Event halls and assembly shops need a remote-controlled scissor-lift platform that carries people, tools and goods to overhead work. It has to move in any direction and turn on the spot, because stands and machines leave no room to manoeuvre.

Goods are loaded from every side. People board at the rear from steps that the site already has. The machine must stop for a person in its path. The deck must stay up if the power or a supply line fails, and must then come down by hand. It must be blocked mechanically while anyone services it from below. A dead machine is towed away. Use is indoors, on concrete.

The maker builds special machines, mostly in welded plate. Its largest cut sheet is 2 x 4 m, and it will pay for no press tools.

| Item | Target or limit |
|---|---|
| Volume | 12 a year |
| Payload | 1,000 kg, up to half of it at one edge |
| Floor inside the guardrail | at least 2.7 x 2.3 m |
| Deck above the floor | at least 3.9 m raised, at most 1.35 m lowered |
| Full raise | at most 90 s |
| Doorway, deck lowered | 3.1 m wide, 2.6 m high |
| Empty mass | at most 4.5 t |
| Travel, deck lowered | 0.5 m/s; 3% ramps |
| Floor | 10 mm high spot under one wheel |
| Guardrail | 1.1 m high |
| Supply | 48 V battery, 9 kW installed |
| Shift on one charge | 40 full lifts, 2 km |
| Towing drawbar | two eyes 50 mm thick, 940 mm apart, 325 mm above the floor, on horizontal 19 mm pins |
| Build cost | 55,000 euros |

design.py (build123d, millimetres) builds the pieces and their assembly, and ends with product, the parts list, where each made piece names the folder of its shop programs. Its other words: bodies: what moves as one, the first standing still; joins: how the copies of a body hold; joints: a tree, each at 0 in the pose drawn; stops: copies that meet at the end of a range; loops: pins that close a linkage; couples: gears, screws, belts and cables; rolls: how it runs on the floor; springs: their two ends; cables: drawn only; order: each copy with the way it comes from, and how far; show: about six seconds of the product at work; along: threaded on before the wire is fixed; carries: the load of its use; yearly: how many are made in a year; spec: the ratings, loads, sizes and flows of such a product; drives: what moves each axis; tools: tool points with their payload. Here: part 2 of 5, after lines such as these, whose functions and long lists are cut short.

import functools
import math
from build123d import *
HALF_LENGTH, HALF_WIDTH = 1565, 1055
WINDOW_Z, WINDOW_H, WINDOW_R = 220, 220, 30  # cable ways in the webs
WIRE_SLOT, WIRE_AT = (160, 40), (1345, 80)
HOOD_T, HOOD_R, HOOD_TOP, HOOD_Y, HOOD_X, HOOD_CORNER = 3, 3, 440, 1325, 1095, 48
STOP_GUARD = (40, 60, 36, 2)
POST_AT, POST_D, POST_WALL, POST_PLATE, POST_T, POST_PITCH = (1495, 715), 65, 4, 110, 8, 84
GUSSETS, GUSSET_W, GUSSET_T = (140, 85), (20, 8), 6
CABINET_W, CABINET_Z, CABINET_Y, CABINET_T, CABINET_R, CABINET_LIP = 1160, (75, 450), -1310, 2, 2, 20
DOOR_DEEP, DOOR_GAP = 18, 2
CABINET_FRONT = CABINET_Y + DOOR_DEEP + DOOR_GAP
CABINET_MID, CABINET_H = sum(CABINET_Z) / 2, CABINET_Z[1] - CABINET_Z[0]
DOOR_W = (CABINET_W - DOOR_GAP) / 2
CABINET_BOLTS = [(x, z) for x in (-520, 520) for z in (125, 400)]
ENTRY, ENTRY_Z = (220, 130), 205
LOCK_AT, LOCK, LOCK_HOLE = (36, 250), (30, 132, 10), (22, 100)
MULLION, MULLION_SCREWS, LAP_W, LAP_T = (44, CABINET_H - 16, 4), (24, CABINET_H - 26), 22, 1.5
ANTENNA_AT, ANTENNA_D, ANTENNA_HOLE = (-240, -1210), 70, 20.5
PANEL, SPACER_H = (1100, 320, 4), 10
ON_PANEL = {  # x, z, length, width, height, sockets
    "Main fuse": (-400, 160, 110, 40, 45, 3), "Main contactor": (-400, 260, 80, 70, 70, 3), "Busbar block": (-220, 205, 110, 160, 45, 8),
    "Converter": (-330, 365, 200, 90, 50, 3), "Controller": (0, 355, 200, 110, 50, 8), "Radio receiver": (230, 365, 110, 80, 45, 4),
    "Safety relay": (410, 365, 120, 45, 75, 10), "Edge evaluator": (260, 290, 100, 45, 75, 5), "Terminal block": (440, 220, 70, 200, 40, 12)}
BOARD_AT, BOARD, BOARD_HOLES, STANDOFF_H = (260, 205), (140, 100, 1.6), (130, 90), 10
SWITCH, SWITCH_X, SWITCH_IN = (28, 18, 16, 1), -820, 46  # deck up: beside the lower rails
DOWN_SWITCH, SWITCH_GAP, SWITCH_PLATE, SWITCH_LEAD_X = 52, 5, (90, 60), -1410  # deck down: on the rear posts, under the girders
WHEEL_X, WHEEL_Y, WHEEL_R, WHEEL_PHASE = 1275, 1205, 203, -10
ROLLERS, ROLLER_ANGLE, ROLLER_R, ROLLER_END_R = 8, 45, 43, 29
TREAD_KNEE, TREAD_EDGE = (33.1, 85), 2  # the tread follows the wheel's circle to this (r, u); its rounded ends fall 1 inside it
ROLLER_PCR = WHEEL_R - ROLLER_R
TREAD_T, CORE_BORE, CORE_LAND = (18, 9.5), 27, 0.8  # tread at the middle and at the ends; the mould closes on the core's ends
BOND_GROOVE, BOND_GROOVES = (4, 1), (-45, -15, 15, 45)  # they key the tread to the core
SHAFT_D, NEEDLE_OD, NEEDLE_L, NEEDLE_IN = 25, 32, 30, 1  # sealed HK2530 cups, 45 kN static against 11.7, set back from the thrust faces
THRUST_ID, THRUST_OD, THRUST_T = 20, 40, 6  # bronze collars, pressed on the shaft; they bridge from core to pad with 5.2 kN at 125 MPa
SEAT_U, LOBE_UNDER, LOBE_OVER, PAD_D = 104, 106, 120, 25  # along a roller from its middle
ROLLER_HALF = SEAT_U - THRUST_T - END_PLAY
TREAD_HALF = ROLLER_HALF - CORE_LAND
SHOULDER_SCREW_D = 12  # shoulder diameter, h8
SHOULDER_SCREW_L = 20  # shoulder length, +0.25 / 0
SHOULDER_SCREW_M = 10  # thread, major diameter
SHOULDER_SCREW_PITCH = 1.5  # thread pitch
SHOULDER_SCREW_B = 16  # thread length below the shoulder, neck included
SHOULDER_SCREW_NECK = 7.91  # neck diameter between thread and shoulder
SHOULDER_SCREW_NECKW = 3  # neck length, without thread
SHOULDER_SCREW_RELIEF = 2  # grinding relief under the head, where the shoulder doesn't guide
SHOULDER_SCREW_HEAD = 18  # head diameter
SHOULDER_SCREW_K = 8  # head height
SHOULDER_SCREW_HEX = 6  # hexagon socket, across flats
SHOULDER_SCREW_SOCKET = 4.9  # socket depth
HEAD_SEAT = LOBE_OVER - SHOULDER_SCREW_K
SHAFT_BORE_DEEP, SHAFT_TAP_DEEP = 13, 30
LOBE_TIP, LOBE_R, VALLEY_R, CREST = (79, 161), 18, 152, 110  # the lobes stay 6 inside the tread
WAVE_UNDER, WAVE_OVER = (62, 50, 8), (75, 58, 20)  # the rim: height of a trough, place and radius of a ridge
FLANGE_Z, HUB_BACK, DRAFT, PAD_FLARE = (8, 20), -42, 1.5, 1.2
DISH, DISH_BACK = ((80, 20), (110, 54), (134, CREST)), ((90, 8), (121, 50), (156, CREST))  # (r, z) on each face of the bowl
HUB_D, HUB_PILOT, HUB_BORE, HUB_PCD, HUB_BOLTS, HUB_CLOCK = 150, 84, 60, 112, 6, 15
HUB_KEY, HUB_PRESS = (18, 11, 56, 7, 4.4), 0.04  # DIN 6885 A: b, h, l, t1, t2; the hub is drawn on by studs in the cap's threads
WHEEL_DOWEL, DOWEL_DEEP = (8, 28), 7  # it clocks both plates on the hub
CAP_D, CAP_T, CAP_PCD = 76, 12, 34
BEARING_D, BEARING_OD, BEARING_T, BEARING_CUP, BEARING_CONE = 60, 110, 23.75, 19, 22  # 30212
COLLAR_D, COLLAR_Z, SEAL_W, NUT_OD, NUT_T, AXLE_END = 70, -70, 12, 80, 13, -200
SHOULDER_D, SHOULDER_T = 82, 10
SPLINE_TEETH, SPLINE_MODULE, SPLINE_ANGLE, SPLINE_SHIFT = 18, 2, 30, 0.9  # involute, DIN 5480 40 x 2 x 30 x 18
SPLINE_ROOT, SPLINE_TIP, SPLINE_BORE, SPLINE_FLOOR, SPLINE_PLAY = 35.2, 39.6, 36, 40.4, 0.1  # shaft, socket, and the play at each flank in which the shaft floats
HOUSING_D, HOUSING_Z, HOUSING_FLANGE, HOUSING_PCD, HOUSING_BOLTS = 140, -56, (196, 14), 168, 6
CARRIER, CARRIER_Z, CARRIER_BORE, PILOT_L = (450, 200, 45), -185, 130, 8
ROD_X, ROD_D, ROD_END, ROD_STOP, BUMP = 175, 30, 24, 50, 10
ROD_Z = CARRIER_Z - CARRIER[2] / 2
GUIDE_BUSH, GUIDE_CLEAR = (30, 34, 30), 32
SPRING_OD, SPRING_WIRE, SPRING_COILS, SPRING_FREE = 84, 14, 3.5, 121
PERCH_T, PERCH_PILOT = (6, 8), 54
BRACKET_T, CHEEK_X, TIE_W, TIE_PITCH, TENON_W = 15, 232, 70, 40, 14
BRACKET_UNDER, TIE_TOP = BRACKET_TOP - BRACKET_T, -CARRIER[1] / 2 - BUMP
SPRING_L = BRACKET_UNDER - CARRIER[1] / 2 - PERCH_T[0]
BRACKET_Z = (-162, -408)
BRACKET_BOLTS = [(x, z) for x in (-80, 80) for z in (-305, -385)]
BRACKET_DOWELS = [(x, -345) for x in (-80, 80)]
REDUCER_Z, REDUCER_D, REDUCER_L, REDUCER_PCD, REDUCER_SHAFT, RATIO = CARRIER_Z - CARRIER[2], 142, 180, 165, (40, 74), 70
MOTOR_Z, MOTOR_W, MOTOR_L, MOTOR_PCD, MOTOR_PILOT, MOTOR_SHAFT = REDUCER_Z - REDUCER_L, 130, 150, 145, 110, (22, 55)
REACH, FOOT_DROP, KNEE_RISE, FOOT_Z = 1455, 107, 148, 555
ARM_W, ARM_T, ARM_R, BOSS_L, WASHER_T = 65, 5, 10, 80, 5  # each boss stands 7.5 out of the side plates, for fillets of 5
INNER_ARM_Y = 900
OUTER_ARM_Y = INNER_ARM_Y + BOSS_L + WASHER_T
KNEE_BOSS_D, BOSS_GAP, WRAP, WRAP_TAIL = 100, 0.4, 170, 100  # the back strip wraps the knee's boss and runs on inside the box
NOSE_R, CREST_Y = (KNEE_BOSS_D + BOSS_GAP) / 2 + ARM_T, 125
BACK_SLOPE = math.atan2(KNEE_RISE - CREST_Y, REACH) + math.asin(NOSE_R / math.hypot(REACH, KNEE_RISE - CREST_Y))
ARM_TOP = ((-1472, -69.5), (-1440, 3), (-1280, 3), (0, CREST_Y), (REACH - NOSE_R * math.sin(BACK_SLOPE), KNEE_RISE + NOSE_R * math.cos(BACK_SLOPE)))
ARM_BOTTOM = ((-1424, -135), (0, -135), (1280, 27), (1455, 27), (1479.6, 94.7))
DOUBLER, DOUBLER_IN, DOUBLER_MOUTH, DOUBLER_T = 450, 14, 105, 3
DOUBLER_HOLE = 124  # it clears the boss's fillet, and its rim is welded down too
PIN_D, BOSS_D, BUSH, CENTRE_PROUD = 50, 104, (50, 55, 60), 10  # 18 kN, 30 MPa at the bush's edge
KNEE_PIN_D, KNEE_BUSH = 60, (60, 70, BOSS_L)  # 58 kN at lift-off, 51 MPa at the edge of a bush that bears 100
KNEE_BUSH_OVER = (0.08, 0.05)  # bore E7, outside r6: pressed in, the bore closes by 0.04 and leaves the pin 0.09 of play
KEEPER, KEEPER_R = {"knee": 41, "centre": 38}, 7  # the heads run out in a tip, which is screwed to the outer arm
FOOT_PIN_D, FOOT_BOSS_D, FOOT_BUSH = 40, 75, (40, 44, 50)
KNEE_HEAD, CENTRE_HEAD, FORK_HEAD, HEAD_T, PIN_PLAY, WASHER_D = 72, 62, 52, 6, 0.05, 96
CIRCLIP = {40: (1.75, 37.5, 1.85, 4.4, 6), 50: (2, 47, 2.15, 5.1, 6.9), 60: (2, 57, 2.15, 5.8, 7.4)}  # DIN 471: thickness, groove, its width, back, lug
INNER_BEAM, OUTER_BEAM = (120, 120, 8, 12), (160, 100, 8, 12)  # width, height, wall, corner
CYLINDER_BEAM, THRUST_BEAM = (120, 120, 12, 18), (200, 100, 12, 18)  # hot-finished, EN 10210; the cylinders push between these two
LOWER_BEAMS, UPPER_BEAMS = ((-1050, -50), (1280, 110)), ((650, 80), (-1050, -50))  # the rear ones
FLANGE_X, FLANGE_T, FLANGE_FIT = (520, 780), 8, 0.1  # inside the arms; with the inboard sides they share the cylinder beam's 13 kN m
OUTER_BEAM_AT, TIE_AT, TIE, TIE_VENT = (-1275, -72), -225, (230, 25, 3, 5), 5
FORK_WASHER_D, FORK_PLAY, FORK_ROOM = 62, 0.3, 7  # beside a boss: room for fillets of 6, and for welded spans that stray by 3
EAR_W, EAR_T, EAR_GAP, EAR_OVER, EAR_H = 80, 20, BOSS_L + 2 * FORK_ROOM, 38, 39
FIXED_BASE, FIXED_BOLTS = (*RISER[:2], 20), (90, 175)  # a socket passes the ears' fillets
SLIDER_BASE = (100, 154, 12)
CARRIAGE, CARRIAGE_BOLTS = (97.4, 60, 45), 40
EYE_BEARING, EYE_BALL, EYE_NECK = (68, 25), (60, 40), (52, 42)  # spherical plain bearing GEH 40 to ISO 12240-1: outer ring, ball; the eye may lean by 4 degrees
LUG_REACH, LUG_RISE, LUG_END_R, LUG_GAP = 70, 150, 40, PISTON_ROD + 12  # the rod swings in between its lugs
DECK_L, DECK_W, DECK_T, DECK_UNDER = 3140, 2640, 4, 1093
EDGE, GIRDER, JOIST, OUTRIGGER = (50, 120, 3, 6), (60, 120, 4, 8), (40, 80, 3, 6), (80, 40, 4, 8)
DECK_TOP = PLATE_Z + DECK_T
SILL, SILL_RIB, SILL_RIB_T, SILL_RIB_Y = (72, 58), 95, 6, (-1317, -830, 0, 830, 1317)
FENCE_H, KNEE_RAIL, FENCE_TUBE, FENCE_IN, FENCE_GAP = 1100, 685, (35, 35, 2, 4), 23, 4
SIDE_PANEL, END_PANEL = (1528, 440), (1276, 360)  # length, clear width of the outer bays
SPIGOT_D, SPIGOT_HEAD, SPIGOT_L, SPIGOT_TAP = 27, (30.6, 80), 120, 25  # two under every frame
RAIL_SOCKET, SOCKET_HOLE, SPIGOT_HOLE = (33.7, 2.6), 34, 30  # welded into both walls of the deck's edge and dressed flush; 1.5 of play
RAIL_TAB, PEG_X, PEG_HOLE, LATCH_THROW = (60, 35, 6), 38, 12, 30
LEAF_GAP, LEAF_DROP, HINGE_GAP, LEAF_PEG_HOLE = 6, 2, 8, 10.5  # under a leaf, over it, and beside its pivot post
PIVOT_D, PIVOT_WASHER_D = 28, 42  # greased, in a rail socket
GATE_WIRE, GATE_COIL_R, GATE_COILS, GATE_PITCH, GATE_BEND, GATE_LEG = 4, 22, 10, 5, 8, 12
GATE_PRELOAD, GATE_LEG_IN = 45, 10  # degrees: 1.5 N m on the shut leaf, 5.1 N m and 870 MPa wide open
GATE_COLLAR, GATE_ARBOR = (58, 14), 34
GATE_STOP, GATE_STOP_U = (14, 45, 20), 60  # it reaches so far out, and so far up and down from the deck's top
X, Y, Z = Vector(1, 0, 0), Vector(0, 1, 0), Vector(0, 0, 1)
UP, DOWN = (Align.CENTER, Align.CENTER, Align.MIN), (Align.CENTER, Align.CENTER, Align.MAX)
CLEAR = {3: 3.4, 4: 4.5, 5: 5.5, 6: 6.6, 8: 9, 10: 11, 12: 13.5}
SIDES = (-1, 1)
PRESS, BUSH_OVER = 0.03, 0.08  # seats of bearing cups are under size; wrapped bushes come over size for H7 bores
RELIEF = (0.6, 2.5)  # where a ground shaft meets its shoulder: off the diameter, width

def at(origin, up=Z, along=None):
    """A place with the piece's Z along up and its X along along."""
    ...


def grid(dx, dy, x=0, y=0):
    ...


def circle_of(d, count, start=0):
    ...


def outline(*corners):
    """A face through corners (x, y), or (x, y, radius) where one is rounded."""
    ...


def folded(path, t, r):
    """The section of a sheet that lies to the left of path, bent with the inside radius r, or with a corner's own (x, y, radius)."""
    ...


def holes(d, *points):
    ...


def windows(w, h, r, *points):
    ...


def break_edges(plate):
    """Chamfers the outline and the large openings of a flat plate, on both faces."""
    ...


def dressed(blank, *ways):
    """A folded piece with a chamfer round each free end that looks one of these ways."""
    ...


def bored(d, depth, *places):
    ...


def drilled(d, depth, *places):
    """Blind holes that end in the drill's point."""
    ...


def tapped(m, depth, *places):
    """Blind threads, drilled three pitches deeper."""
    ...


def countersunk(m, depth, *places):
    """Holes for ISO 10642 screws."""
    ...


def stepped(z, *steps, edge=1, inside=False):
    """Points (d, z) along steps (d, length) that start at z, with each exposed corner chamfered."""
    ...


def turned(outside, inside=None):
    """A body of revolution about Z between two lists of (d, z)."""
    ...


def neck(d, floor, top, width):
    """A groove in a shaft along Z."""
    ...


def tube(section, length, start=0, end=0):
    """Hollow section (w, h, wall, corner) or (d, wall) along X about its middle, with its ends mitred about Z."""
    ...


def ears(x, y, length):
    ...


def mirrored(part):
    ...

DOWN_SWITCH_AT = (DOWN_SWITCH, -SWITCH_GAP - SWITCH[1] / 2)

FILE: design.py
def make_switch_plate():
    """It stands out from a rear post, with the girder's underside at y = 0."""
    (length, height), top = SWITCH_PLATE, -SWITCH_GAP
    with BuildPart() as plate:
        with BuildSketch():
            add(outline((0, -height), (length, -height / 2, 4), (length, top, 4), (12, top), (0, top - 12)))
            holes(4, *ears(*DOWN_SWITCH_AT, SWITCH[0]))
        extrude(amount=GUSSET_T)
    return plate.part


# Cabinet

def make_cabinet_shell():
    (low, high), back = CABINET_Z, -HALF_WIDTH
    with BuildPart() as shell:
        with BuildSketch(Plane.YZ):
            add(folded([(CABINET_FRONT, low + CABINET_LIP), (CABINET_FRONT, low), (back, low), (back, high), (CABINET_FRONT, high), (CABINET_FRONT, high - CABINET_LIP)], CABINET_T, CABINET_R))
        extrude(amount=CABINET_W / 2 - CABINET_T, both=True)
        with BuildSketch(Plane.XZ.offset(HALF_WIDTH)):
            with Locations((0, ENTRY_Z)):
                RectangleRounded(*ENTRY, WINDOW_R)
            with Locations(*CABINET_BOLTS):
                Circle(CLEAR[8] / 2)
        extrude(amount=CABINET_T, mode=Mode.SUBTRACT)
        bored(ANTENNA_HOLE, CABINET_T, (*ANTENNA_AT, high))
        bored(CLEAR[4], CABINET_T, *[at((x, CABINET_FRONT, z), -Y) for x, z in grid(*MULLION_SCREWS, 0, CABINET_MID)])
    return shell.part


def make_cabinet_side():
    with BuildPart() as side:
        with BuildSketch():
            RectangleRounded(-HALF_WIDTH - CABINET_FRONT, CABINET_H, CABINET_T + CABINET_R)
        extrude(amount=CABINET_T)
    return side.part


def make_mullion():
    with BuildPart() as strip:
        with BuildSketch():
            Rectangle(*MULLION[:2])
            holes(4, *grid(*MULLION_SCREWS))
        extrude(amount=MULLION[2])
    return strip.part


def door(lock):
    """A tray with its face on z = 0 and its flanges toward -Z."""
    inset = CABINET_T + CABINET_R
    with BuildPart() as tray:
        for plane, span, length in ((Plane.XZ, DOOR_W, CABINET_H), (Plane.YZ, CABINET_H, DOOR_W)):
            with BuildSketch(plane):
                add(folded([(span / 2, -DOOR_DEEP), (span / 2, 0), (-span / 2, 0), (-span / 2, -DOOR_DEEP)], CABINET_T, CABINET_R))
            extrude(amount=length / 2 - inset, both=True)
        if lock:
            with BuildSketch():
                with Locations((LOCK_AT[0] - (DOOR_W + DOOR_GAP) / 2, LOCK_AT[1] - CABINET_MID)):
                    RectangleRounded(*LOCK_HOLE, 3)
            extrude(amount=-CABINET_T, mode=Mode.SUBTRACT)
    return tray.part


def make_lock_door():
    return dressed(door(True), -Z)


def make_plain_door():
    return dressed(door(False), -Z)


def make_door_lap():
    with BuildPart() as strip:
        Box(LAP_W, CABINET_H - 60, LAP_T, align=UP)
    return strip.part


def make_mounting_panel():
    with BuildPart() as panel:
        with BuildSketch():
            with Locations((0, CABINET_MID)):
                RectangleRounded(*PANEL[:2], 6)
            windows(*ENTRY, WINDOW_R, (0, ENTRY_Z))
            holes(CLEAR[8], *CABINET_BOLTS)
            holes(4, *[p for x, z, length, *_ in ON_PANEL.values() for p in ears(x, z, length)])
            holes(3, *grid(*BOARD_HOLES, *BOARD_AT))
        extrude(amount=PANEL[2])
    return panel.part


def make_io_board():
    with BuildPart() as board:
        with BuildSketch():
            Rectangle(*BOARD[:2])
            holes(3.2, *grid(*BOARD_HOLES))
        extrude(amount=BOARD[2])
    return board.part


# Mecanum wheel

PLATE_BOLTS = circle_of(HUB_PCD, HUB_BOLTS, 90 - HUB_CLOCK)
HUB_OUTSIDE = stepped(HUB_BACK, (HUB_PILOT - 0.05, -FLANGE_Z[0] - HUB_BACK), (HUB_D, 2 * FLANGE_Z[0]), (HUB_PILOT - 0.05, FLANGE_Z[1] - FLANGE_Z[0]))
HUB_INSIDE = stepped(HUB_BACK, (HUB_BORE, FLANGE_Z[1] - HUB_BACK), inside=True)
HUB_HOLES, KEY_Z = [(s * x, y) for s in SIDES for x, y in PLATE_BOLTS], (FLANGE_Z[1] + HUB_BACK) / 2
CORE_R = (ROLLER_R - TREAD_T[0], ROLLER_END_R - TREAD_T[1])
CUP_END = ROLLER_HALF - NEEDLE_IN - NEEDLE_L
CORE_INSIDE = stepped(-ROLLER_HALF, (NEEDLE_OD - PRESS, ROLLER_HALF - CUP_END), (CORE_BORE, 2 * CUP_END), (NEEDLE_OD - PRESS, ROLLER_HALF - CUP_END), edge=0.5, inside=True)
CORE_ARC = (TREAD_HALF**2 + (CORE_R[0] - CORE_R[1]) ** 2) / (2 * (CORE_R[0] - CORE_R[1]))
GROOVE_FLOORS = {u: round(2 * (CORE_R[0] - CORE_ARC + math.sqrt(CORE_ARC**2 - u**2) - BOND_GROOVE[1]), 1) for u in BOND_GROOVES}
SHAFT_OUTSIDE = stepped(-SEAT_U, (THRUST_ID + PRESS, THRUST_T), (SHAFT_D, 2 * (SEAT_U - THRUST_T)), (THRUST_ID + PRESS, THRUST_T), edge=0.5)
THRUST_OUTSIDE, THRUST_INSIDE = stepped(0, (THRUST_OD, THRUST_T), edge=0.5), stepped(0, (THRUST_ID, THRUST_T), edge=0.5, inside=True)


def roller_place(k, hand=1):
    """Roller k of a wheel, with its axis along Z."""
    return Rot(0, 0, 360 * k / ROLLERS) * Pos(0, ROLLER_PCR, 0) * Rot(0, hand * ROLLER_ANGLE, 0)


def barrel():
    """The outside of a roller."""
    knee, u = TREAD_KNEE
    with BuildPart() as body:
        with BuildSketch(Plane.XZ) as section:
            with BuildLine():
                crest = ThreePointArc((knee, -u), (ROLLER_R, 0), (knee, u))
                for end, s in enumerate(SIDES):
                    TangentArc(crest @ end, (ROLLER_END_R, s * TREAD_HALF), tangent=(crest % end) * s)
                Polyline((ROLLER_END_R, TREAD_HALF), (0, TREAD_HALF), (0, -TREAD_HALF), (ROLLER_END_R, -TREAD_HALF))
            make_face()
            fillet(section.vertices().group_by(Axis.X)[1], TREAD_EDGE)
        revolve(axis=Axis.Z)
    return body.part


def grooved_barrel():
    middle, end = CORE_R
    with BuildPart() as body:
        with BuildSketch(Plane.XZ):
            with BuildLine():
                ThreePointArc((end, -TREAD_HALF), (middle, 0), (end, TREAD_HALF))
                Polyline((end, TREAD_HALF), (0, TREAD_HALF), (0, -TREAD_HALF), (end, -TREAD_HALF))
            make_face()
        revolve(axis=Axis.Z)
        for u, floor in GROOVE_FLOORS.items():
            neck(2 * ROLLER_R, floor, u + BOND_GROOVE[0] / 2, BOND_GROOVE[0])
    return body.part


def make_roller_core():
    """Blasted, phosphated and primed for the tread."""
    with BuildPart() as core:
        add(grooved_barrel())
        for s in SIDES:
            with Locations((0, 0, s * (ROLLER_HALF - CORE_LAND / 2))):
                Cylinder(CORE_R[1], CORE_LAND)
        add(turned(CORE_INSIDE), mode=Mode.SUBTRACT)
    return core.part


def make_roller_tread():
    # Polyurethane of 60 Shore D (150 MPa): a wheel's 12 kN strains it by 11% at the middle, and by 16% where two rollers change.
    # It is cast and cured on the core.
    with BuildPart() as tread:
        add(barrel())
        add(grooved_barrel(), mode=Mode.SUBTRACT)
    return tread.part


def make_roller_shaft():
    with BuildPart() as shaft:
        add(turned(SHAFT_OUTSIDE))
        ends = [at((0, 0, s * SEAT_U), s * Z) for s in SIDES]
        tapped(10, SHAFT_TAP_DEEP, *ends)
        bored(SHOULDER_SCREW_D, SHAFT_BORE_DEEP, *ends)
        with Locations(*ends):
            Cone(SHOULDER_SCREW_D / 2, SHOULDER_SCREW_D / 2 + 0.5, 0.5, align=DOWN, mode=Mode.SUBTRACT)
    return shaft.part


def make_roller_washer():
    return turned(THRUST_OUTSIDE, THRUST_INSIDE)


def crown():
    """The scalloped outline of a wheel plate, drafted from its crest down."""
    tip, low = Vector(*LOBE_TIP), Vector(LOBE_TIP[0] + LOBE_R, math.sqrt(VALLEY_R**2 - (LOBE_TIP[0] + LOBE_R) ** 2))
    high = low.rotate(Axis.Z, 360 / ROLLERS)
    slant = math.atan2((tip - high).Y, (tip - high).X) + math.asin(LOBE_R / (tip - high).length)
    point = Vector(low.X, high.Y + (low.X - high.X) * math.tan(slant))
    corners = [(*tuple(p.rotate(Axis.Z, 360 * k / ROLLERS))[:2], r) for k in range(ROLLERS) for p, r in ((low, 6), (point, LOBE_R))]
    with BuildPart() as prism:
        with BuildSketch(Plane.XY.offset(CREST)):
            add(outline(*corners))
        extrude(amount=FLANGE_Z[0] - 5 - CREST, taper=DRAFT)
    return prism.part


def under_lobes(u, trough, ridge, radius):
    """All that lies under eight waves, each with one slope square to a roller at u."""
    seat, reach = u * math.sqrt(2), 2 * WHEEL_R
    with BuildPart() as gable:
        with BuildSketch(Plane.XZ):
            add(outline((0, 0), (reach, 0), (reach, trough), (seat - trough, trough, 4), (ridge, seat - ridge, radius), (0, trough)))
        extrude(amount=-reach)
        with BuildSketch():
            Polygon((0, 0), (reach * math.sin(math.pi / 4), reach * math.cos(math.pi / 4)), (0, reach), align=None)
        extrude(amount=reach, mode=Mode.INTERSECT)
    with BuildPart() as gables:
        with PolarLocations(0, ROLLERS):
            add(gable.part)
    return gables.part


def bowl(points):
    with BuildPart() as body:
        with BuildSketch(Plane.XZ):
            with BuildLine():
                ThreePointArc(*points)
                Polyline(points[-1], (points[-1][0], CREST + 5), (0, CREST + 5), (0, points[0][1]), points[0])
            make_face()
        revolve(axis=Axis.Z)
    return body.part


@functools.cache
def plate_casting(stock=0):
    """The wheel plate as poured, with stock on the faces that are machined."""
    with BuildPart() as gaps:
        add(under_lobes(LOBE_UNDER, *WAVE_UNDER))
        add(bowl(DISH_BACK), mode=Mode.SUBTRACT)
    with BuildPart() as plate:
        add(crown())
        add(under_lobes(LOBE_OVER, *WAVE_OVER), mode=Mode.INTERSECT)
        add(gaps.part, mode=Mode.SUBTRACT)
        with Locations(*[roller_place(k) * Pos(0, 0, SEAT_U - stock) for k in range(ROLLERS)]):
            rise = LOBE_UNDER - SEAT_U + 0.5
            Cone(PAD_D / 2 - PAD_FLARE * stock, PAD_D / 2 + PAD_FLARE * rise, rise + stock, align=UP)
        add(bowl(DISH), mode=Mode.SUBTRACT)
        if stock:
            add(turned([(2 * (DISH_BACK[0][0] - stock), FLANGE_Z[0] - stock), (2 * DISH_BACK[0][0], FLANGE_Z[0])]))
    return plate.part


@functools.cache
def make_right_wheel_plate():
    with BuildPart() as plate:
        add(plate_casting())
        bored(HUB_PILOT, FLANGE_Z[1], (0, 0, FLANGE_Z[1]))
        bored(CLEAR[10], FLANGE_Z[1], *[(*p, FLANGE_Z[1]) for p in PLATE_BOLTS])
        drilled(WHEEL_DOWEL[0] + 0.05, DOWEL_DEEP, at((0, HUB_PCD / 2, FLANGE_Z[0]), -Z))
        lobes = [roller_place(k) * Pos(0, 0, LOBE_OVER + 1) for k in range(ROLLERS)]
        bored(SHOULDER_SCREW_D, LOBE_OVER + 1 - SEAT_U, *lobes)
        bored(SHOULDER_SCREW_HEAD + 1, LOBE_OVER + 1 - HEAD_SEAT, *lobes)
    return plate.part


def make_left_wheel_plate():
    with BuildPart() as plate:
        add(mirror(make_right_wheel_plate(), about=Plane.YZ, mode=Mode.PRIVATE))
    return plate.part


def make_hub():
    with BuildPart() as hub:
        add(turned(HUB_OUTSIDE, HUB_INSIDE))
        with Locations((HUB_BORE / 4 + HUB_KEY[4] / 2, 0, KEY_Z)):
            Box(HUB_BORE / 2 + HUB_KEY[4], HUB_KEY[0], FLANGE_Z[1] - HUB_BACK, mode=Mode.SUBTRACT)
        bored(10, 2 * FLANGE_Z[0], *[(*p, FLANGE_Z[0]) for p in HUB_HOLES])
        bored(WHEEL_DOWEL[0], 2 * FLANGE_Z[0], (0, HUB_PCD / 2, FLANGE_Z[0]))
    return hub.part


CAP_OUTSIDE, CAP_SCREWS = stepped(0, (CAP_D, CAP_T)), circle_of(CAP_PCD, 3, 60)


def make_hub_cap():
    with BuildPart() as cap:
        add(turned(CAP_OUTSIDE))
        countersunk(10, CAP_T, *[(*p, CAP_T) for p in CAP_SCREWS])
    return cap.part


# Wheel drive

AXLE_TIP, SOCKET_DEEP, SPLINE_L, RUN_OUT, SHOULDER_Z = FLANGE_Z[1] - 1, 60, 40, (44, 10), HUB_BACK - SHOULDER_T
SOCKET_MOUTH = [(SPLINE_BORE + 6, AXLE_END), (SPLINE_BORE, AXLE_END + 3)]
AXLE_OUTSIDE = stepped(AXLE_END, (BEARING_D, COLLAR_Z - AXLE_END), (COLLAR_D, SHOULDER_Z - COLLAR_Z), (SHOULDER_D, SHOULDER_T), (HUB_BORE + HUB_PRESS, AXLE_TIP - HUB_BACK))
AXLE_THREAD = (AXLE_END, CARRIER_Z + 1)  # M60 x 2 for a KMK 12 lock nut
AXLE_RELIEFS = ((BEARING_D, COLLAR_Z), (COLLAR_D, SHOULDER_Z), (HUB_BORE + HUB_PRESS, HUB_BACK + RELIEF[1]))
CUP_SEATS = (CARRIER_Z + BEARING_T, COLLAR_Z - BEARING_T)
HOUSING_END = CARRIER_Z - PILOT_L
HOUSING_OUTSIDE = stepped(HOUSING_END, (CARRIER_BORE - 0.05, PILOT_L), HOUSING_FLANGE, (HOUSING_D, HOUSING_Z - CARRIER_Z - HOUSING_FLANGE[1]))
HOUSING_INSIDE = stepped(HOUSING_END, (BEARING_OD - PRESS, CUP_SEATS[0] - HOUSING_END), (BEARING_OD - 12, CUP_SEATS[1] - CUP_SEATS[0]),
                         (BEARING_OD - PRESS, HOUSING_Z - CUP_SEATS[1]), inside=True)
HOUSING_HOLES, REDUCER_HOLES, MOTOR_HOLES = circle_of(HOUSING_PCD, HOUSING_BOLTS), circle_of(REDUCER_PCD, 4, 45), circle_of(MOTOR_PCD, 4, 45)
STOP_Y = CARRIER[1] / 2 + sum(PERCH_T) + BUMP
ROD_OUTSIDE = stepped(TIE_TOP - BRACKET_T + 1, (ROD_END - 0.04, BRACKET_T - 1), (ROD_D - 0.04, STOP_Y - TIE_TOP), (ROD_STOP, BRACKET_UNDER - STOP_Y), (ROD_END - 0.04, BRACKET_T - 1))
PERCH_OUTSIDE = stepped(0, (SPRING_OD, PERCH_T[0]), (PERCH_PILOT, PERCH_T[1]), edge=0.5)
PERCH_INSIDE = stepped(0, (ROD_D + 1, sum(PERCH_T)), edge=0.5, inside=True)
TIE_BOLTS = grid(2 * CHEEK_X + BRACKET_T, TIE_PITCH)


def spline_flanks(tip, play, count=3):
    """Points on each involute flank of the reducer's shaft, or with play of the socket that takes it."""
    pitch, pressure = SPLINE_MODULE * SPLINE_TEETH, math.radians(SPLINE_ANGLE)
    width = math.pi * SPLINE_MODULE / 2 + 2 * SPLINE_SHIFT * math.tan(pressure) + 2 * play

    def half_angle(d):
        lean = math.acos(pitch * math.cos(pressure) / d)
        return width / pitch + (math.tan(pressure) - pressure) - (math.tan(lean) - lean)

    rising = [SPLINE_ROOT + (tip - SPLINE_ROOT) * k / (count - 1) for k in range(count)]
    return [[(d / 2 * math.cos(a := s * half_angle(d) + 2 * math.pi * k / SPLINE_TEETH), d / 2 * math.sin(a)) for d in rising[::-s]] for k in range(SPLINE_TEETH) for s in SIDES]


def spline(tip, play=0):
    flanks = spline_flanks(tip, play)
    return Face(Wire([edge for a, b in zip(flanks, flanks[1:] + flanks[:1]) for edge in (Edge.make_three_point_arc(*a), Edge.make_line(a[-1], b[0]))]))


def make_axle():
    b, _, length, deep, _ = HUB_KEY
    with BuildPart() as axle:
        add(turned(AXLE_OUTSIDE))
        add(turned([*SOCKET_MOUTH, (SPLINE_BORE, AXLE_END + SOCKET_DEEP)]), mode=Mode.SUBTRACT)
        with BuildSketch(Plane.XY.offset(AXLE_END)):
            add(spline(SPLINE_FLOOR, SPLINE_PLAY))
        extrude(amount=SPLINE_L, mode=Mode.SUBTRACT)
        bored(*RUN_OUT, (0, 0, AXLE_END + SPLINE_L + RUN_OUT[1]))  # where the shaper's cutter runs out and drops its chips
        for d, top in AXLE_RELIEFS:
            neck(d, d - RELIEF[0], top, RELIEF[1])
        with BuildSketch(Plane.YZ.offset(HUB_BORE / 2 - deep)):
            with Locations((0, KEY_Z)):
                SlotOverall(length, b, rotation=90)
        extrude(amount=deep, mode=Mode.SUBTRACT)
        tapped(10, 22, *[(*p, AXLE_TIP) for p in CAP_SCREWS])
    return axle.part


def make_bearing_housing():
    with BuildPart() as housing:
        add(turned(HOUSING_OUTSIDE, HOUSING_INSIDE))
        bored(CLEAR[10], HOUSING_FLANGE[1], *[(*p, CARRIER_Z + HOUSING_FLANGE[1]) for p in HOUSING_HOLES])
    return housing.part

def make_moving_plate():
    """Its outer face lies on z = 0."""
    length, height, t = CARRIER
    with BuildPart() as plate:
        Box(*CARRIER, align=DOWN)
        bored(CARRIER_BORE, t, (0, 0, 0))
        tapped(10, 22, *[(*p, 0) for p in HOUSING_HOLES])
        countersunk(10, t, *[(*p, 0) for p in REDUCER_HOLES])
        bored(GUIDE_CLEAR, height, *[at((s * ROD_X, height / 2, -t / 2), Y) for s in SIDES])
        bored(GUIDE_BUSH[1], GUIDE_BUSH[2], *[at((x, y, -t / 2), Y * (y / abs(y))) for x, y in grid(2 * ROD_X, height)])
    return plate.part


def make_guide_rod():
    with BuildPart() as rod:
        add(turned(ROD_OUTSIDE))
        neck(ROD_D, ROD_D - RELIEF[0], STOP_Y, RELIEF[1])
    return rod.part


def make_spring_perch():
    return turned(PERCH_OUTSIDE, PERCH_INSIDE)


def make_spring():
    with BuildPart() as spring:
        Cylinder(SPRING_OD / 2, SPRING_L, align=UP)
        Cylinder(SPRING_OD / 2 - SPRING_WIRE, SPRING_L, align=UP, mode=Mode.SUBTRACT)
    return spring.part


def make_bracket_top():
    with BuildPart() as plate:
        with BuildSketch():
            with Locations((0, sum(BRACKET_Z) / 2)):
                RectangleRounded(2 * (CHEEK_X + BRACKET_T), BRACKET_Z[0] - BRACKET_Z[1], 4)
            holes(12, *BRACKET_BOLTS)
            holes(10, *BRACKET_DOWELS)
            holes(ROD_END, *[(s * ROD_X, ROD_Z) for s in SIDES])
        extrude(amount=BRACKET_T)
    return plate.part


def make_bracket_cheek():
    near, far = ROD_Z + TIE_W / 2, ROD_Z - TIE_W / 2
    with BuildPart() as cheek:
        with BuildSketch():
            add(outline((far, TIE_TOP), (near, TIE_TOP), (near, BRACKET_UNDER), (BRACKET_Z[1] + 10, BRACKET_UNDER), (BRACKET_Z[1] + 10, BRACKET_UNDER - 30), (far, TIE_TOP + 60, 60)))
            with Locations((ROD_Z, TIE_TOP)):
                Rectangle(TENON_W, BRACKET_T - 1, align=DOWN[1:])  # takes the tie's side load off the screws
        extrude(amount=BRACKET_T)
        tapped(8, 20, *[at((ROD_Z + s * TIE_PITCH / 2, TIE_TOP, BRACKET_T / 2), -Y) for s in SIDES])
    return cheek.part


def make_bracket_tie():
    with BuildPart() as tie:
        with BuildSketch():
            RectangleRounded(2 * (CHEEK_X + BRACKET_T) + 32, TIE_W, 4)
            holes(CLEAR[8], *TIE_BOLTS)
            with GridLocations(2 * CHEEK_X + BRACKET_T, 0, 2, 1):
                Rectangle(BRACKET_T + 1, TENON_W + 0.5, mode=Mode.SUBTRACT)
            holes(ROD_END, *[(s * ROD_X, 0) for s in SIDES])
        extrude(amount=BRACKET_T)
    return tie.part


# Scissor arms

FOOT, KNEE = (-REACH, -FOOT_DROP), (REACH, KNEE_RISE)
BOSSES = {  # outside, bore, length, and the pin whose head is screwed to it
    "Arm boss": (BOSS_D, BUSH[1], BOSS_L, None), "Centre boss": (BOSS_D, PIN_D, BOSS_L + CENTRE_PROUD, "centre"), "Foot boss": (FOOT_BOSS_D, FOOT_BUSH[1], BOSS_L, None),
    "Knee boss": (KNEE_BOSS_D, KNEE_BUSH[1], BOSS_L, None), "Keeper boss": (KNEE_BOSS_D, KNEE_PIN_D, BOSS_L, "knee")}
WASHER_OUTSIDE = stepped(0, (WASHER_D, WASHER_T - 0.1), edge=0.5)
FORK_WASHER_OUTSIDE = stepped(0, (FORK_WASHER_D, FORK_ROOM - FORK_PLAY), edge=0.5)
FORK_WASHER_INSIDE = stepped(0, (FOOT_PIN_D + 0.5, FORK_WASHER_OUTSIDE[-1][1]), edge=0.5, inside=True)
EYE_SPACER_OUTSIDE = stepped(0, (FORK_HEAD, (LUG_GAP - EYE_BALL[1]) / 2 - FORK_PLAY), edge=0.5)
EYE_SPACER_INSIDE = stepped(0, (FOOT_PIN_D + 0.5, EYE_SPACER_OUTSIDE[-1][1]), edge=0.5, inside=True)
INNER_SPAN, OUTER_SPAN = 2 * INNER_ARM_Y - ARM_W, 2 * OUTER_ARM_Y - ARM_W
TIE_L = OUTER_SPAN + 2 * (ARM_W - TIE[2])
KNEE_GRIP, FORK_GRIP, EYE_GRIP = 2 * (BOSS_L + WASHER_T), EAR_GAP + 2 * EAR_T, LUG_GAP + 2 * EAR_T
PINS = {  # diameter, grip, head, depth of the grease hole under the head
    "knee": (KNEE_PIN_D, KNEE_GRIP, KNEE_HEAD, KNEE_GRIP - WASHER_T - BOSS_L / 2), "centre": (PIN_D, KNEE_GRIP + CENTRE_PROUD, CENTRE_HEAD, 112),
    "fork": (FOOT_PIN_D, FORK_GRIP, FORK_HEAD, FORK_GRIP / 2), "eye": (FOOT_PIN_D, EYE_GRIP, FORK_HEAD, EYE_GRIP / 2)}
CLIP_PLAY, PIN_TAIL, GREASE_D, NIPPLE_DEEP, KEEPER_TAP = 0.6, 9, (9, 4), 8, 14


def height_at(edge, x):
    (x0, y0), (x1, y1) = next(pair for pair in zip(edge, edge[1:]) if pair[0][0] <= x <= pair[1][0])
    return y0 + (y1 - y0) * (x - x0) / (x1 - x0)


def beyond(a, b):
    """A point past b on the line from a, where it has run into a boss."""
    return tuple(Vector(b) + (Vector(b) - Vector(a)).normalized() * 12)[:2]


def make_arm_side():
    corner = ARM_R + ARM_T
    with BuildPart() as side:
        with BuildSketch():
            add(outline(FOOT, (FOOT[0], ARM_BOTTOM[0][1]), *ARM_BOTTOM[1:3], (*ARM_BOTTOM[3], corner), beyond(*ARM_BOTTOM[3:]), KNEE,
                        *ARM_TOP[:1:-1], (*ARM_TOP[1], corner), beyond(*ARM_TOP[1::-1])))
            with Locations(KNEE):
                Circle(NOSE_R)
            holes(KNEE_BOSS_D + BOSS_GAP, KNEE)
            holes(BOSS_D + BOSS_GAP, (0, 0))
            holes(FOOT_BOSS_D + BOSS_GAP, FOOT)
        extrude(amount=ARM_T)
    return side.part


def arm_strip(path):
    with BuildPart() as strip:
        with BuildSketch():
            add(folded(path, ARM_T, ARM_R))
        extrude(amount=ARM_W / 2 - ARM_T, both=True)
    return strip.part


def make_arm_back():
    along, leg = X.rotate(Axis.Z, math.degrees(BACK_SLOPE)), NOSE_R * math.tan(math.radians(WRAP / 2))
    corner = Vector(ARM_TOP[-1]) + along * leg
    tail = corner + along.rotate(Axis.Z, -WRAP) * (leg + WRAP_TAIL)
    return arm_strip([(tail.X, tail.Y), (corner.X, corner.Y, NOSE_R - ARM_T), *ARM_TOP[-2::-1]])


def make_arm_belly():
    return arm_strip(ARM_BOTTOM)


def make_arm_doubler():
    top, bottom = ([(x, height_at(edge, x) + way * DOUBLER_IN) for x in (-DOUBLER, 0, DOUBLER)] for edge, way in ((ARM_TOP, -1), (ARM_BOTTOM, 1)))
    mouths = [(s * (DOUBLER - DOUBLER_MOUTH), (top[s + 1][1] + bottom[s + 1][1]) / 2, 40) for s in SIDES]
    with BuildPart() as doubler:
        with BuildSketch():
            add(outline((*bottom[0], 14), bottom[1], (*bottom[2], 14), mouths[1], (*top[2], 14), top[1], (*top[0], 14), mouths[0]))
            holes(DOUBLER_HOLE, (0, 0))
        extrude(amount=DOUBLER_T)
    return doubler.part


def make_arm_window_side():
    """The inboard side through which the cylinder beam enters an arm."""
    w, h, _, corner = CYLINDER_BEAM
    with BuildPart() as side:
        add(make_arm_side())
        with BuildSketch():
            with Locations(UPPER_BEAMS[0]):
                RectangleRounded(w + BOSS_GAP, h + BOSS_GAP, corner + BOSS_GAP / 2)
        extrude(amount=ARM_T, mode=Mode.SUBTRACT)
    return side.part


def make_beam_flange():
    """Welded to the cylinder beam's end and to the arm's back and belly, before the outboard side closes the box."""
    inset = ARM_T + FLANGE_FIT
    top, bottom = ([(x, height_at(edge, x) + way * inset) for x in FLANGE_X] for edge, way in ((ARM_TOP, -1), (ARM_BOTTOM, 1)))
    with BuildPart() as flange:
        with BuildSketch():
            add(outline(*bottom, *top[::-1]))
        extrude(amount=FLANGE_T)
    return flange.part


def boss(name):
    d, bore, length, kind = BOSSES[name]
    with BuildPart() as body:
        add(turned(stepped(-BOSS_L / 2, (d, length)), stepped(-BOSS_L / 2, (bore, length), inside=True)))
        if kind:
            tapped(6, KEEPER_TAP, (KEEPER[kind], 0, length - BOSS_L / 2))
    return body.part


def make_arm_boss():
    return boss("Arm boss")


def make_centre_boss():
    return boss("Centre boss")


def make_knee_boss():
    return boss("Knee boss")


def make_keeper_boss():
    return boss("Keeper boss")


def make_foot_boss():
    return boss("Foot boss")


def washer_inside(d):
    return stepped(0, (d + 0.5, WASHER_T - 0.1), edge=0.5, inside=True)


def make_thrust_washer():
    """Between the arms and under the circlip; faced to suit the frames as welded."""
    return turned(WASHER_OUTSIDE, washer_inside(PIN_D))


def make_knee_washer():
    return turned(WASHER_OUTSIDE, washer_inside(KNEE_PIN_D))


def make_fork_washer():
    """One on each side of a foot boss; faced to 4 to 10, to suit the frames as welded."""
    return turned(FORK_WASHER_OUTSIDE, FORK_WASHER_INSIDE)


def make_eye_spacer():
    """It holds the ball of a cylinder's eye in the middle of its lugs."""
    return turned(EYE_SPACER_OUTSIDE, EYE_SPACER_INSIDE)


def cross_beam(section, length):
    with BuildPart() as beam:
        add(tube(section, length))
        bored(8, section[2], at((0, -section[0] / 2, 0), -Y))  # vent
    return beam.part


def make_inner_beam():
    return cross_beam(INNER_BEAM, INNER_SPAN)


def make_cylinder_beam():
    return cross_beam(CYLINDER_BEAM, INNER_SPAN + 2 * (ARM_W - ARM_T - FLANGE_T))


def make_thrust_beam():
    return cross_beam(THRUST_BEAM, OUTER_SPAN)


WIRE_EYE = (WIRE_AT[1], WIRE_AT[0] + OUTER_BEAM_AT[0] - 10)


def make_outer_beam():
    with BuildPart() as beam:
        add(tube(OUTER_BEAM, OUTER_SPAN))
        bored(6, OUTER_BEAM[2], (*WIRE_EYE, OUTER_BEAM[1] / 2))  # M6 for the draw wire, and vent
    return beam.part


def make_arm_tie():
    with BuildPart() as tie:
        add(tube(TIE, TIE_L))
        bored(TIE_VENT, TIE[2], (0, 0, TIE[1] / 2))
    return tie.part


def make_tie_cap():
    w, h, wall, corner = TIE
    with BuildPart() as cap:
        with BuildSketch():
            RectangleRounded(w, h, corner)
        extrude(amount=wall)
    return cap.part


def pin_hole(x, y, way, reach):
    """A pin's bore with an M8 set screw that comes along way."""
    bored(FOOT_PIN_D, EAR_T, (x, y, EAR_T))
    bored(8, reach, at(Vector(x, y, EAR_T / 2) + way * reach, way))


def make_cylinder_lug():
    """It stands on the thrust beam's face, x = 0, and its root follows the beam's corners."""
    r, nose, (w, h, _, corner) = LUG_END_R, LUG_REACH + LUG_END_R, THRUST_BEAM
    with BuildPart() as lug:
        with BuildSketch():
            add(outline((-corner, r), (-corner, -r), (nose, -r, 30), (nose, r, 30)))
            windows(w, h, corner, (-w / 2, 0))
        extrude(amount=EAR_T)
        pin_hole(LUG_REACH, 0, Y, r)
    return lug.part


def make_rod_lug():
    """It sits on the rear face and the top of the upper beam, with -Y up."""
    r, nose, half = LUG_END_R, LUG_REACH + LUG_END_R, CYLINDER_BEAM[1] / 2
    low, far = half - CYLINDER_BEAM[3], CYLINDER_BEAM[3] - CYLINDER_BEAM[0]
    with BuildPart() as lug:
        with BuildSketch():
            add(outline((0, low), (0, -half), (far, -half), (far, -half - 15), (LUG_REACH - 30, -LUG_RISE - r, 30), (nose, -LUG_RISE - r, 30), (nose, 20 - LUG_RISE, 30), (15, low)))
        extrude(amount=EAR_T)
        pin_hole(LUG_REACH, -LUG_RISE, -Y, r)
    return lug.part


def make_fork_ear():
    """Drawn about its pin, standing on y = -EAR_H."""
    with BuildPart() as ear:
        with BuildSketch():
            add(outline((-EAR_W / 2, -EAR_H), (EAR_W / 2, -EAR_H), (EAR_W / 2, EAR_OVER, 12), (-EAR_W / 2, EAR_OVER, 12)))
        extrude(amount=EAR_T)
        pin_hole(0, 0, X, EAR_W / 2)
    return ear.part


def make_fixed_base():
    with BuildPart() as base:
        with BuildSketch():
            RectangleRounded(*FIXED_BASE[:2], 6)
            holes(CLEAR[12], *grid(*FIXED_BOLTS))
        extrude(amount=FIXED_BASE[2])
    return base.part


def make_slider_base():
    with BuildPart() as base:
        with BuildSketch():
            RectangleRounded(*SLIDER_BASE[:2], 6)
        extrude(amount=SLIDER_BASE[2])
        countersunk(8, SLIDER_BASE[2], *[(*p, SLIDER_BASE[2]) for p in grid(CARRIAGE_BOLTS, CARRIAGE_BOLTS)])
    return base.part


def pin_profile(kind):
    """As turned; a head with a tip is then milled from its disc."""
    d, grip, head, _ = PINS[kind]
    if kind in KEEPER:
        disc = 2 * (KEEPER[kind] + KEEPER_R + 1)
        return stepped(-grip - PIN_TAIL, (d - PIN_PLAY, grip + PIN_TAIL))[:2] + [(d - PIN_PLAY, 0), (disc, 0), (disc, HEAD_T)]
    return stepped(-grip - PIN_TAIL, (d - PIN_PLAY, grip + PIN_TAIL), (head, HEAD_T))


def teardrop(kind):
    r, tip = PINS[kind][2] / 2, KEEPER[kind]
    way = X.rotate(Axis.Z, math.degrees(math.acos((r - KEEPER_R) / tip)))
    (ax, ay, _), (bx, by, _) = way * r, X * tip + way * KEEPER_R
    return Face(Wire([Edge.make_three_point_arc((ax, ay), (-r, 0), (ax, -ay)), Edge.make_line((ax, -ay), (bx, -by)),
                      Edge.make_three_point_arc((bx, -by), (tip + KEEPER_R, 0), (bx, by)), Edge.make_line((bx, by), (ax, ay))]))


def nipple_seat(kind):
    """Grease enters through the head, but at the knees from the inboard end."""
    return at((0, 0, -PINS[kind][1] - PIN_TAIL), -Z) if kind == "knee" else at((0, 0, HEAD_T))


def pin(kind):
    """The head bears on z = 0, and a circlip holds the far end."""
    d, grip, _, way = PINS[kind]
    _, groove, wide, *_ = CIRCLIP[d]
    with BuildPart() as body:
        add(turned(pin_profile(kind)))
        if kind in KEEPER:
            with BuildSketch():
                Circle(WASHER_D)
                add(teardrop(kind), mode=Mode.SUBTRACT)
            extrude(amount=HEAD_T, mode=Mode.SUBTRACT)
            bored(CLEAR[6], HEAD_T, (KEEPER[kind], 0, HEAD_T))
        neck(d, groove, -grip - CLIP_PLAY, wide)
        neck(d, d - RELIEF[0], 0, RELIEF[1])
        drilled(GREASE_D[0], abs(nipple_seat(kind).position.Z + way) + 3, nipple_seat(kind))
        bored(10, NIPPLE_DEEP, nipple_seat(kind))
        bored(GREASE_D[1], d / 2, at((0, d / 2, -way), Y))
    return body.part


def make_knee_pin():
    return pin("knee")


def make_centre_pin():
    return pin("centre")


def make_fork_pin():
    return pin("fork")


def make_eye_pin():
    return pin("eye")


# Deck

TUBE_W = FENCE_TUBE[0]
GIRDER_L = DECK_L - 2 * EDGE[0]
JOIST_L, OUTRIGGER_L = 2 * POST_AT[1] - GIRDER[0], DECK_W / 2 - EDGE[0] - POST_AT[1] - GIRDER[0] / 2
SPIGOT_OUTSIDE = stepped(-SPIGOT_L, (SPIGOT_D, SPIGOT_L), edge=3)[:2] + [(SPIGOT_D, 0), (SPIGOT_HEAD[0], 2)] + stepped(0, SPIGOT_HEAD)[2:]
PIVOT_U = FENCE_GAP / 2 + 1.5 * TUBE_W + END_PANEL[1]
GATE_SPRING_H = 2 * (GATE_LEG + GATE_BEND) + GATE_COILS * GATE_PITCH
COLLAR_DROP, GATE_LEG_R, GATE_LEG_HOLE = GATE_SPRING_H - 2 * GATE_LEG_IN + GATE_COLLAR[1], math.hypot(GATE_COIL_R, GATE_BEND), GATE_WIRE + 0.5
PIVOT_L = LEAF_GAP + DECK_TOP - DECK_UNDER + COLLAR_DROP + 3
PIVOT_OUTSIDE = stepped(-PIVOT_L, (PIVOT_D, PIVOT_L), edge=3)[:2] + [(PIVOT_D, 0)] + SPIGOT_OUTSIDE[3:]
PIVOT_WASHER = stepped(0, (PIVOT_WASHER_D, LEAF_GAP), edge=0.5), stepped(0, (PIVOT_D + 0.5, LEAF_GAP), edge=0.5, inside=True)
COLLAR_OUTSIDE = stepped(-COLLAR_DROP, GATE_COLLAR, (GATE_ARBOR, COLLAR_DROP - GATE_COLLAR[1] - 0.5), edge=0.5)
COLLAR_INSIDE = stepped(-COLLAR_DROP, (PIVOT_D + 0.1, COLLAR_DROP - 0.5), edge=0.5, inside=True)
GATE_SWING = 180 - 2 * math.degrees(math.atan2(TUBE_W / 2, TUBE_W / 2 + HINGE_GAP))


def spigots(panel, gate=False):
    """Where the posts and uprights of four frames stand, from the middle of a deck edge; a gate's meeting posts have no spigots."""
    length, bay = panel
    return [s * (FENCE_GAP / 2 + x) for s in SIDES for x in (TUBE_W / 2, 1.5 * TUBE_W + bay, length - 1.5 * TUBE_W - bay, length - TUBE_W / 2)[gate:]]


def deck_edge(length, panel, gate=False):
    """+Y is outboard."""
    spots = [(x, EDGE[0] / 2 - FENCE_IN) for x in spigots(panel, gate)]
    with BuildPart() as edge:
        add(tube(EDGE, length - EDGE[0], -45, 45))
        bored(SOCKET_HOLE, EDGE[1], *[(*p, EDGE[1] / 2) for p in spots])
    return edge.part


def make_deck_side():
    return deck_edge(DECK_L, SIDE_PANEL)


def make_deck_end():
    return deck_edge(DECK_W, END_PANEL)


def make_rear_deck_end():
    """Its underside takes a leg of each gate spring."""
    with BuildPart() as edge:
        add(deck_edge(DECK_W, END_PANEL, True))
        bored(GATE_LEG_HOLE, EDGE[2], *[at((s * (PIVOT_U + GATE_COIL_R), EDGE[0] / 2 - FENCE_IN - GATE_BEND, -EDGE[1] / 2), -Z) for s in SIDES])
    return edge.part


def make_gate_stop():
    """Drawn about the deck's rear top edge, with +X outboard."""
    (out, high, t), nose = GATE_STOP, TUBE_W / 2 - FENCE_IN
    with BuildPart() as stop:
        with BuildSketch():
            add(outline((0, 0), (0, -high), (out, -high, 6), (out, high, 6), (nose, high, 3), (nose, 0)))
        extrude(amount=t)
    return stop.part


def make_rail_socket():
    return tube(RAIL_SOCKET, EDGE[1])


def make_girder():
    return tube(GIRDER, GIRDER_L)


def make_joist():
    return tube(JOIST, JOIST_L)


def make_outrigger():
    return tube(OUTRIGGER, OUTRIGGER_L)


def deck_plate(y0, y1):
    spots = [(x, s * (DECK_W / 2 - FENCE_IN)) for s in SIDES for x in spigots(SIDE_PANEL)] + [(s * (DECK_L / 2 - FENCE_IN), y) for s in SIDES for y in spigots(END_PANEL, s < 0)]
    with BuildPart() as plate:
        with BuildSketch():
            with Locations((0, (y0 + y1) / 2)):
                Rectangle(DECK_L, y1 - y0)
            holes(SPIGOT_HOLE, *[p for p in spots if y0 < p[1] < y1])
        extrude(amount=DECK_T)
        break_edges(plate)
    return plate.part


def make_middle_deck_plate():
    return deck_plate(-POST_AT[1], POST_AT[1])


def make_side_deck_plate():
    return deck_plate(POST_AT[1], DECK_W / 2)


def sill_blank():
    with BuildPart() as sill:
        with BuildSketch(Plane.XZ):
            add(folded([(SILL[0], -SILL[1]), (SILL[0], 0), (0, 0)], DECK_T, DECK_T))
        extrude(amount=DECK_W / 2, both=True)
    return sill.part


def make_sill():
    return dressed(sill_blank(), -Z, -X, -Y, Y)


def make_sill_rib():
    with BuildPart() as rib:
        with BuildSketch():
            add(outline((0, -SILL_RIB), (SILL[0] - DECK_T, -SILL[1]), (SILL[0] - DECK_T, -DECK_T, DECK_T + 1), (0, -DECK_T)))
        extrude(amount=SILL_RIB_T)
    return rib.part


# Guardrail. Each half of an edge has two frames that lift out by hand: the corner frame reaches over with its handrail
# and the gate frame with its knee rail, and each of these ends on a tab and peg of the other frame.

def make_fence_post():
    return tube(FENCE_TUBE, FENCE_H - TUBE_W / 2, end=45)


def make_fence_upright():
    return tube(FENCE_TUBE, FENCE_H - TUBE_W)


def make_fence_baluster():
    return tube(FENCE_TUBE, FENCE_H - TUBE_W - KNEE_RAIL)


def link_length(panel, gap=FENCE_GAP):
    return panel[0] - 4 * TUBE_W - 2 * panel[1] - gap


def handrail_length(panel, gap=FENCE_GAP):
    return link_length(panel, gap) + panel[1] + 1.5 * TUBE_W


def reaching_bar(length, mitre, up):
    """Its free end lies toward -X and takes a peg from below or above."""
    with BuildPart() as bar:
        add(tube(FENCE_TUBE, length, end=mitre))
        bored(PEG_HOLE, FENCE_TUBE[2], at((PEG_X - FENCE_GAP - length / 2, up * TUBE_W / 2, 0), up * Y))
    return bar.part


def make_side_handrail():
    return reaching_bar(handrail_length(SIDE_PANEL), 45, -1)


def make_end_handrail():
    return reaching_bar(handrail_length(END_PANEL), 45, -1)


def make_side_gate_rail():
    return tube(FENCE_TUBE, SIDE_PANEL[1] + TUBE_W, -45, 45)


def make_end_gate_rail():
    return tube(FENCE_TUBE, END_PANEL[1] + TUBE_W, -45, 45)


def make_rail_tab():
    length, width, t = RAIL_TAB
    with BuildPart() as tab:
        with BuildSketch():
            add(outline((0, -width / 2), (length, -width / 2, 4), (length, width / 2, 4), (0, width / 2)))
            holes(10, (PEG_X, 0))
        extrude(amount=t)
    return tab.part


def make_side_bay_bar():
    return tube(FENCE_TUBE, SIDE_PANEL[1])


def make_end_bay_bar():
    return tube(FENCE_TUBE, END_PANEL[1])


def make_side_link_bar():
    return reaching_bar(link_length(SIDE_PANEL), 0, 1)


def make_end_link_bar():
    return reaching_bar(link_length(END_PANEL), 0, 1)


def make_spigot():
    with BuildPart() as spigot:
        add(turned(SPIGOT_OUTSIDE))
        tapped(10, SPIGOT_TAP, at((0, 0, -SPIGOT_L), -Z))
    return spigot.part


# Gate. Each leaf turns on the spigot of its outer post and on a peg from the corner frame, which carries both rails of the bay between them.

def make_leaf_post():
    return tube(FENCE_TUBE, FENCE_H - LEAF_DROP - LEAF_GAP - TUBE_W / 2, end=45)


def make_leaf_rail():
    with BuildPart() as rail:
        add(make_end_gate_rail())
        bored(LEAF_PEG_HOLE, FENCE_TUBE[2], at(((END_PANEL[1] + TUBE_W) / 2, TUBE_W / 2, 0), Y))
    return rail.part


def make_rear_handrail():
    return tube(FENCE_TUBE, handrail_length(END_PANEL, HINGE_GAP), end=45)


def make_rear_link_bar():
    return tube(FENCE_TUBE, link_length(END_PANEL, HINGE_GAP))


def make_gate_pivot():
    return turned(PIVOT_OUTSIDE)


def make_pivot_washer():
    return turned(*PIVOT_WASHER)


def make_spring_collar():
    """The deck's underside is z = 0. It is turned to wind the spring, and set on the pivot."""
    d, t = GATE_COLLAR
    with BuildPart() as collar:
        add(turned(COLLAR_OUTSIDE, COLLAR_INSIDE))
        bored(GATE_LEG_HOLE, t, (GATE_LEG_R, 0, t - COLLAR_DROP))
        bored(8, d / 2, at((-d / 2, 0, t / 2 - COLLAR_DROP), -X))
    return collar.part


@functools.cache
def make_left_gate_spring():
    """The deck's underside is z = 0. Opening winds it tighter."""
    high = GATE_LEG_IN - GATE_LEG - GATE_BEND
    low = high - GATE_COILS * GATE_PITCH
    with BuildPart() as spring:
        for way, z in ((1, high), (-1, low)):
            start = Vector(GATE_COIL_R, 0, z)
            with BuildLine() as leg:
                bend = TangentArc(start, start + (Z - Y) * (way * GATE_BEND), tangent=-way * Y)
                Line(bend @ 1, bend @ 1 + Z * (way * GATE_LEG))
            with BuildSketch(Plane(start, z_dir=Y)) as wire:
                Circle(GATE_WIRE / 2)
            sweep(wire.sketch, leg.line)
        with Locations((0, 0, low - GATE_WIRE / 2 - 0.05)):
            add(ring(2 * GATE_COIL_R - GATE_WIRE - 0.1, 2 * GATE_COIL_R + GATE_WIRE + 0.1, high - low + GATE_WIRE + 0.1))
    return spring.part


def make_right_gate_spring():
    return mirrored(make_left_gate_spring())


# Standard parts

HEAD_D = {3: 5.5, 4: 7, 6: 10, 8: 13, 10: 16, 12: 18}  # ISO 4762
HEXAGON = {6: (10, 4), 8: (13, 5.3), 10: (16, 6.4), 12: (18, 7.5)}  # ISO 4017: across flats, height
KEY_AF = {3: 2.5, 4: 3, 6: 5, 8: 6, 10: 8, 12: 10}
MOTOR_KEY = (6, 6, 40, 3.5, 2.8)
STOP_PANEL = HOOD_T + STOP_GUARD[3]


def hexagon(across, z, height, mode=Mode.ADD):
    with BuildPart() as prism:
        with BuildSketch(Plane.XY.offset(z)):
            RegularPolygon(across / 2, 6, major_radius=False)
        extrude(amount=height)
    add(prism.part, mode=mode)


def ring(inside, outside, length):
    return turned([(outside, 0), (outside, length)], [(inside, 0), (inside, length)])


def bush(inside, outside, length):
    return ring(inside, outside + BUSH_OVER, length)


def make_knee_bush():
    inside, outside = (d + over for d, over in zip(KNEE_BUSH, KNEE_BUSH_OVER))
    return turned(stepped(0, (outside, KNEE_BUSH[2])), stepped(0, (inside, KNEE_BUSH[2]), edge=0.5, inside=True))


def grommet(t, *hole):
    """For a plate of t under z = 0, in a hole (diameter) or a window (width, height, corner)."""
    with BuildPart() as body:
        for grow, z, length, mode in ((0, 0, -t, Mode.ADD), (4, 0, 2.5, Mode.ADD), (1, -t, -2.5, Mode.ADD), (-3.5, 2.5, -t - 5, Mode.SUBTRACT)):
            with BuildSketch(Plane.XY.offset(z)):
                if len(hole) == 1:
                    Circle(hole[0] / 2 + grow)
                else:
                    RectangleRounded(hole[0] + 2 * grow, hole[1] + 2 * grow, hole[2] + grow)
            extrude(amount=length, mode=mode)
    return body.part


def make_cap_screw(m, length):
    with BuildPart() as screw:
        add(turned([(m - 1.2, -length), (m, 0.6 - length), (m, 0), (HEAD_D[m], 0), (HEAD_D[m], 0.9 * m), (HEAD_D[m] - 0.18 * m, m)]))
        hexagon(KEY_AF[m], m, -0.55 * m, Mode.SUBTRACT)
    return screw.part


def make_countersunk_screw(m, length):
    with BuildPart() as screw:
        add(turned([(0.8 * m, -length), (m, 0.1 * m - length), (m, -0.62 * m), (2.24 * m, 0)]))
        hexagon(KEY_AF[m - 2], 0, -0.44 * m, Mode.SUBTRACT)
    return screw.part


def make_hexagon_bolt(m, length):
    with BuildPart() as bolt:
        add(turned([(m - 1.2, -length), (m, 0.6 - length), (m, 0)]))
        hexagon(HEXAGON[m][0], 0, HEXAGON[m][1])
    return bolt.part


def make_set_screw():
    with BuildPart() as screw:
        add(turned([(6.8, -20), (8, -19.4), (8, 0)]))
        hexagon(4, 0, -5, Mode.SUBTRACT)
    return screw.part


def nut(thread, across, height):
    with BuildPart() as body:
        hexagon(across, 0, height)
        bored(thread, height, (0, 0, height))
    return body.part


def nylon_nut(thread, height, overall):
    across = HEXAGON[thread][0]
    with BuildPart() as body:
        hexagon(across, 0, height)
        add(turned([(0.94 * across, height), (0.8 * across, overall)]))
        bored(thread, overall, (0, 0, overall))
    return body.part


def make_shoulder_screw_screw():
    down = (Align.CENTER, Align.CENTER, Align.MAX)
    with BuildPart() as screw:
        with Locations((0, 0, SHOULDER_SCREW_L + SHOULDER_SCREW_K)):
            Cylinder(SHOULDER_SCREW_HEAD / 2, SHOULDER_SCREW_K, align=down)
        chamfer(screw.edges().group_by(Axis.Z)[-1], 0.04 * SHOULDER_SCREW_HEAD)
        with BuildSketch(Plane.XY.offset(SHOULDER_SCREW_L + SHOULDER_SCREW_K)):
            RegularPolygon(SHOULDER_SCREW_HEX / 2, 6, major_radius=False)
        extrude(amount=-SHOULDER_SCREW_SOCKET, mode=Mode.SUBTRACT)
        with Locations((0, 0, SHOULDER_SCREW_L)):
            Cylinder(0.47 * SHOULDER_SCREW_D, SHOULDER_SCREW_RELIEF, align=down)
        with Locations((0, 0, SHOULDER_SCREW_L - SHOULDER_SCREW_RELIEF)):
            Cylinder(SHOULDER_SCREW_D / 2, SHOULDER_SCREW_L - SHOULDER_SCREW_RELIEF, align=down)  # the ground shoulder
        chamfer(screw.edges().group_by(Axis.Z)[0], 0.03 * SHOULDER_SCREW_D)
        Cylinder(SHOULDER_SCREW_NECK / 2, SHOULDER_SCREW_NECKW, align=down)
        with Locations((0, 0, -SHOULDER_SCREW_NECKW)):
            Cylinder(SHOULDER_SCREW_M / 2, SHOULDER_SCREW_B - SHOULDER_SCREW_NECKW, align=down)  # the thread, at its major diameter
        chamfer(screw.edges().group_by(Axis.Z)[0], 0.6 * SHOULDER_SCREW_PITCH)
    return screw.part


def make_dowel(d=10, length=24):
    return turned(stepped(0, (d, length)))


def make_hand_screw():
    """DIN 653 M10 x 25."""
    return turned([(8.8, -25), (10, -24.4), (10, 0), *stepped(0, (36, 8), edge=0.8)])
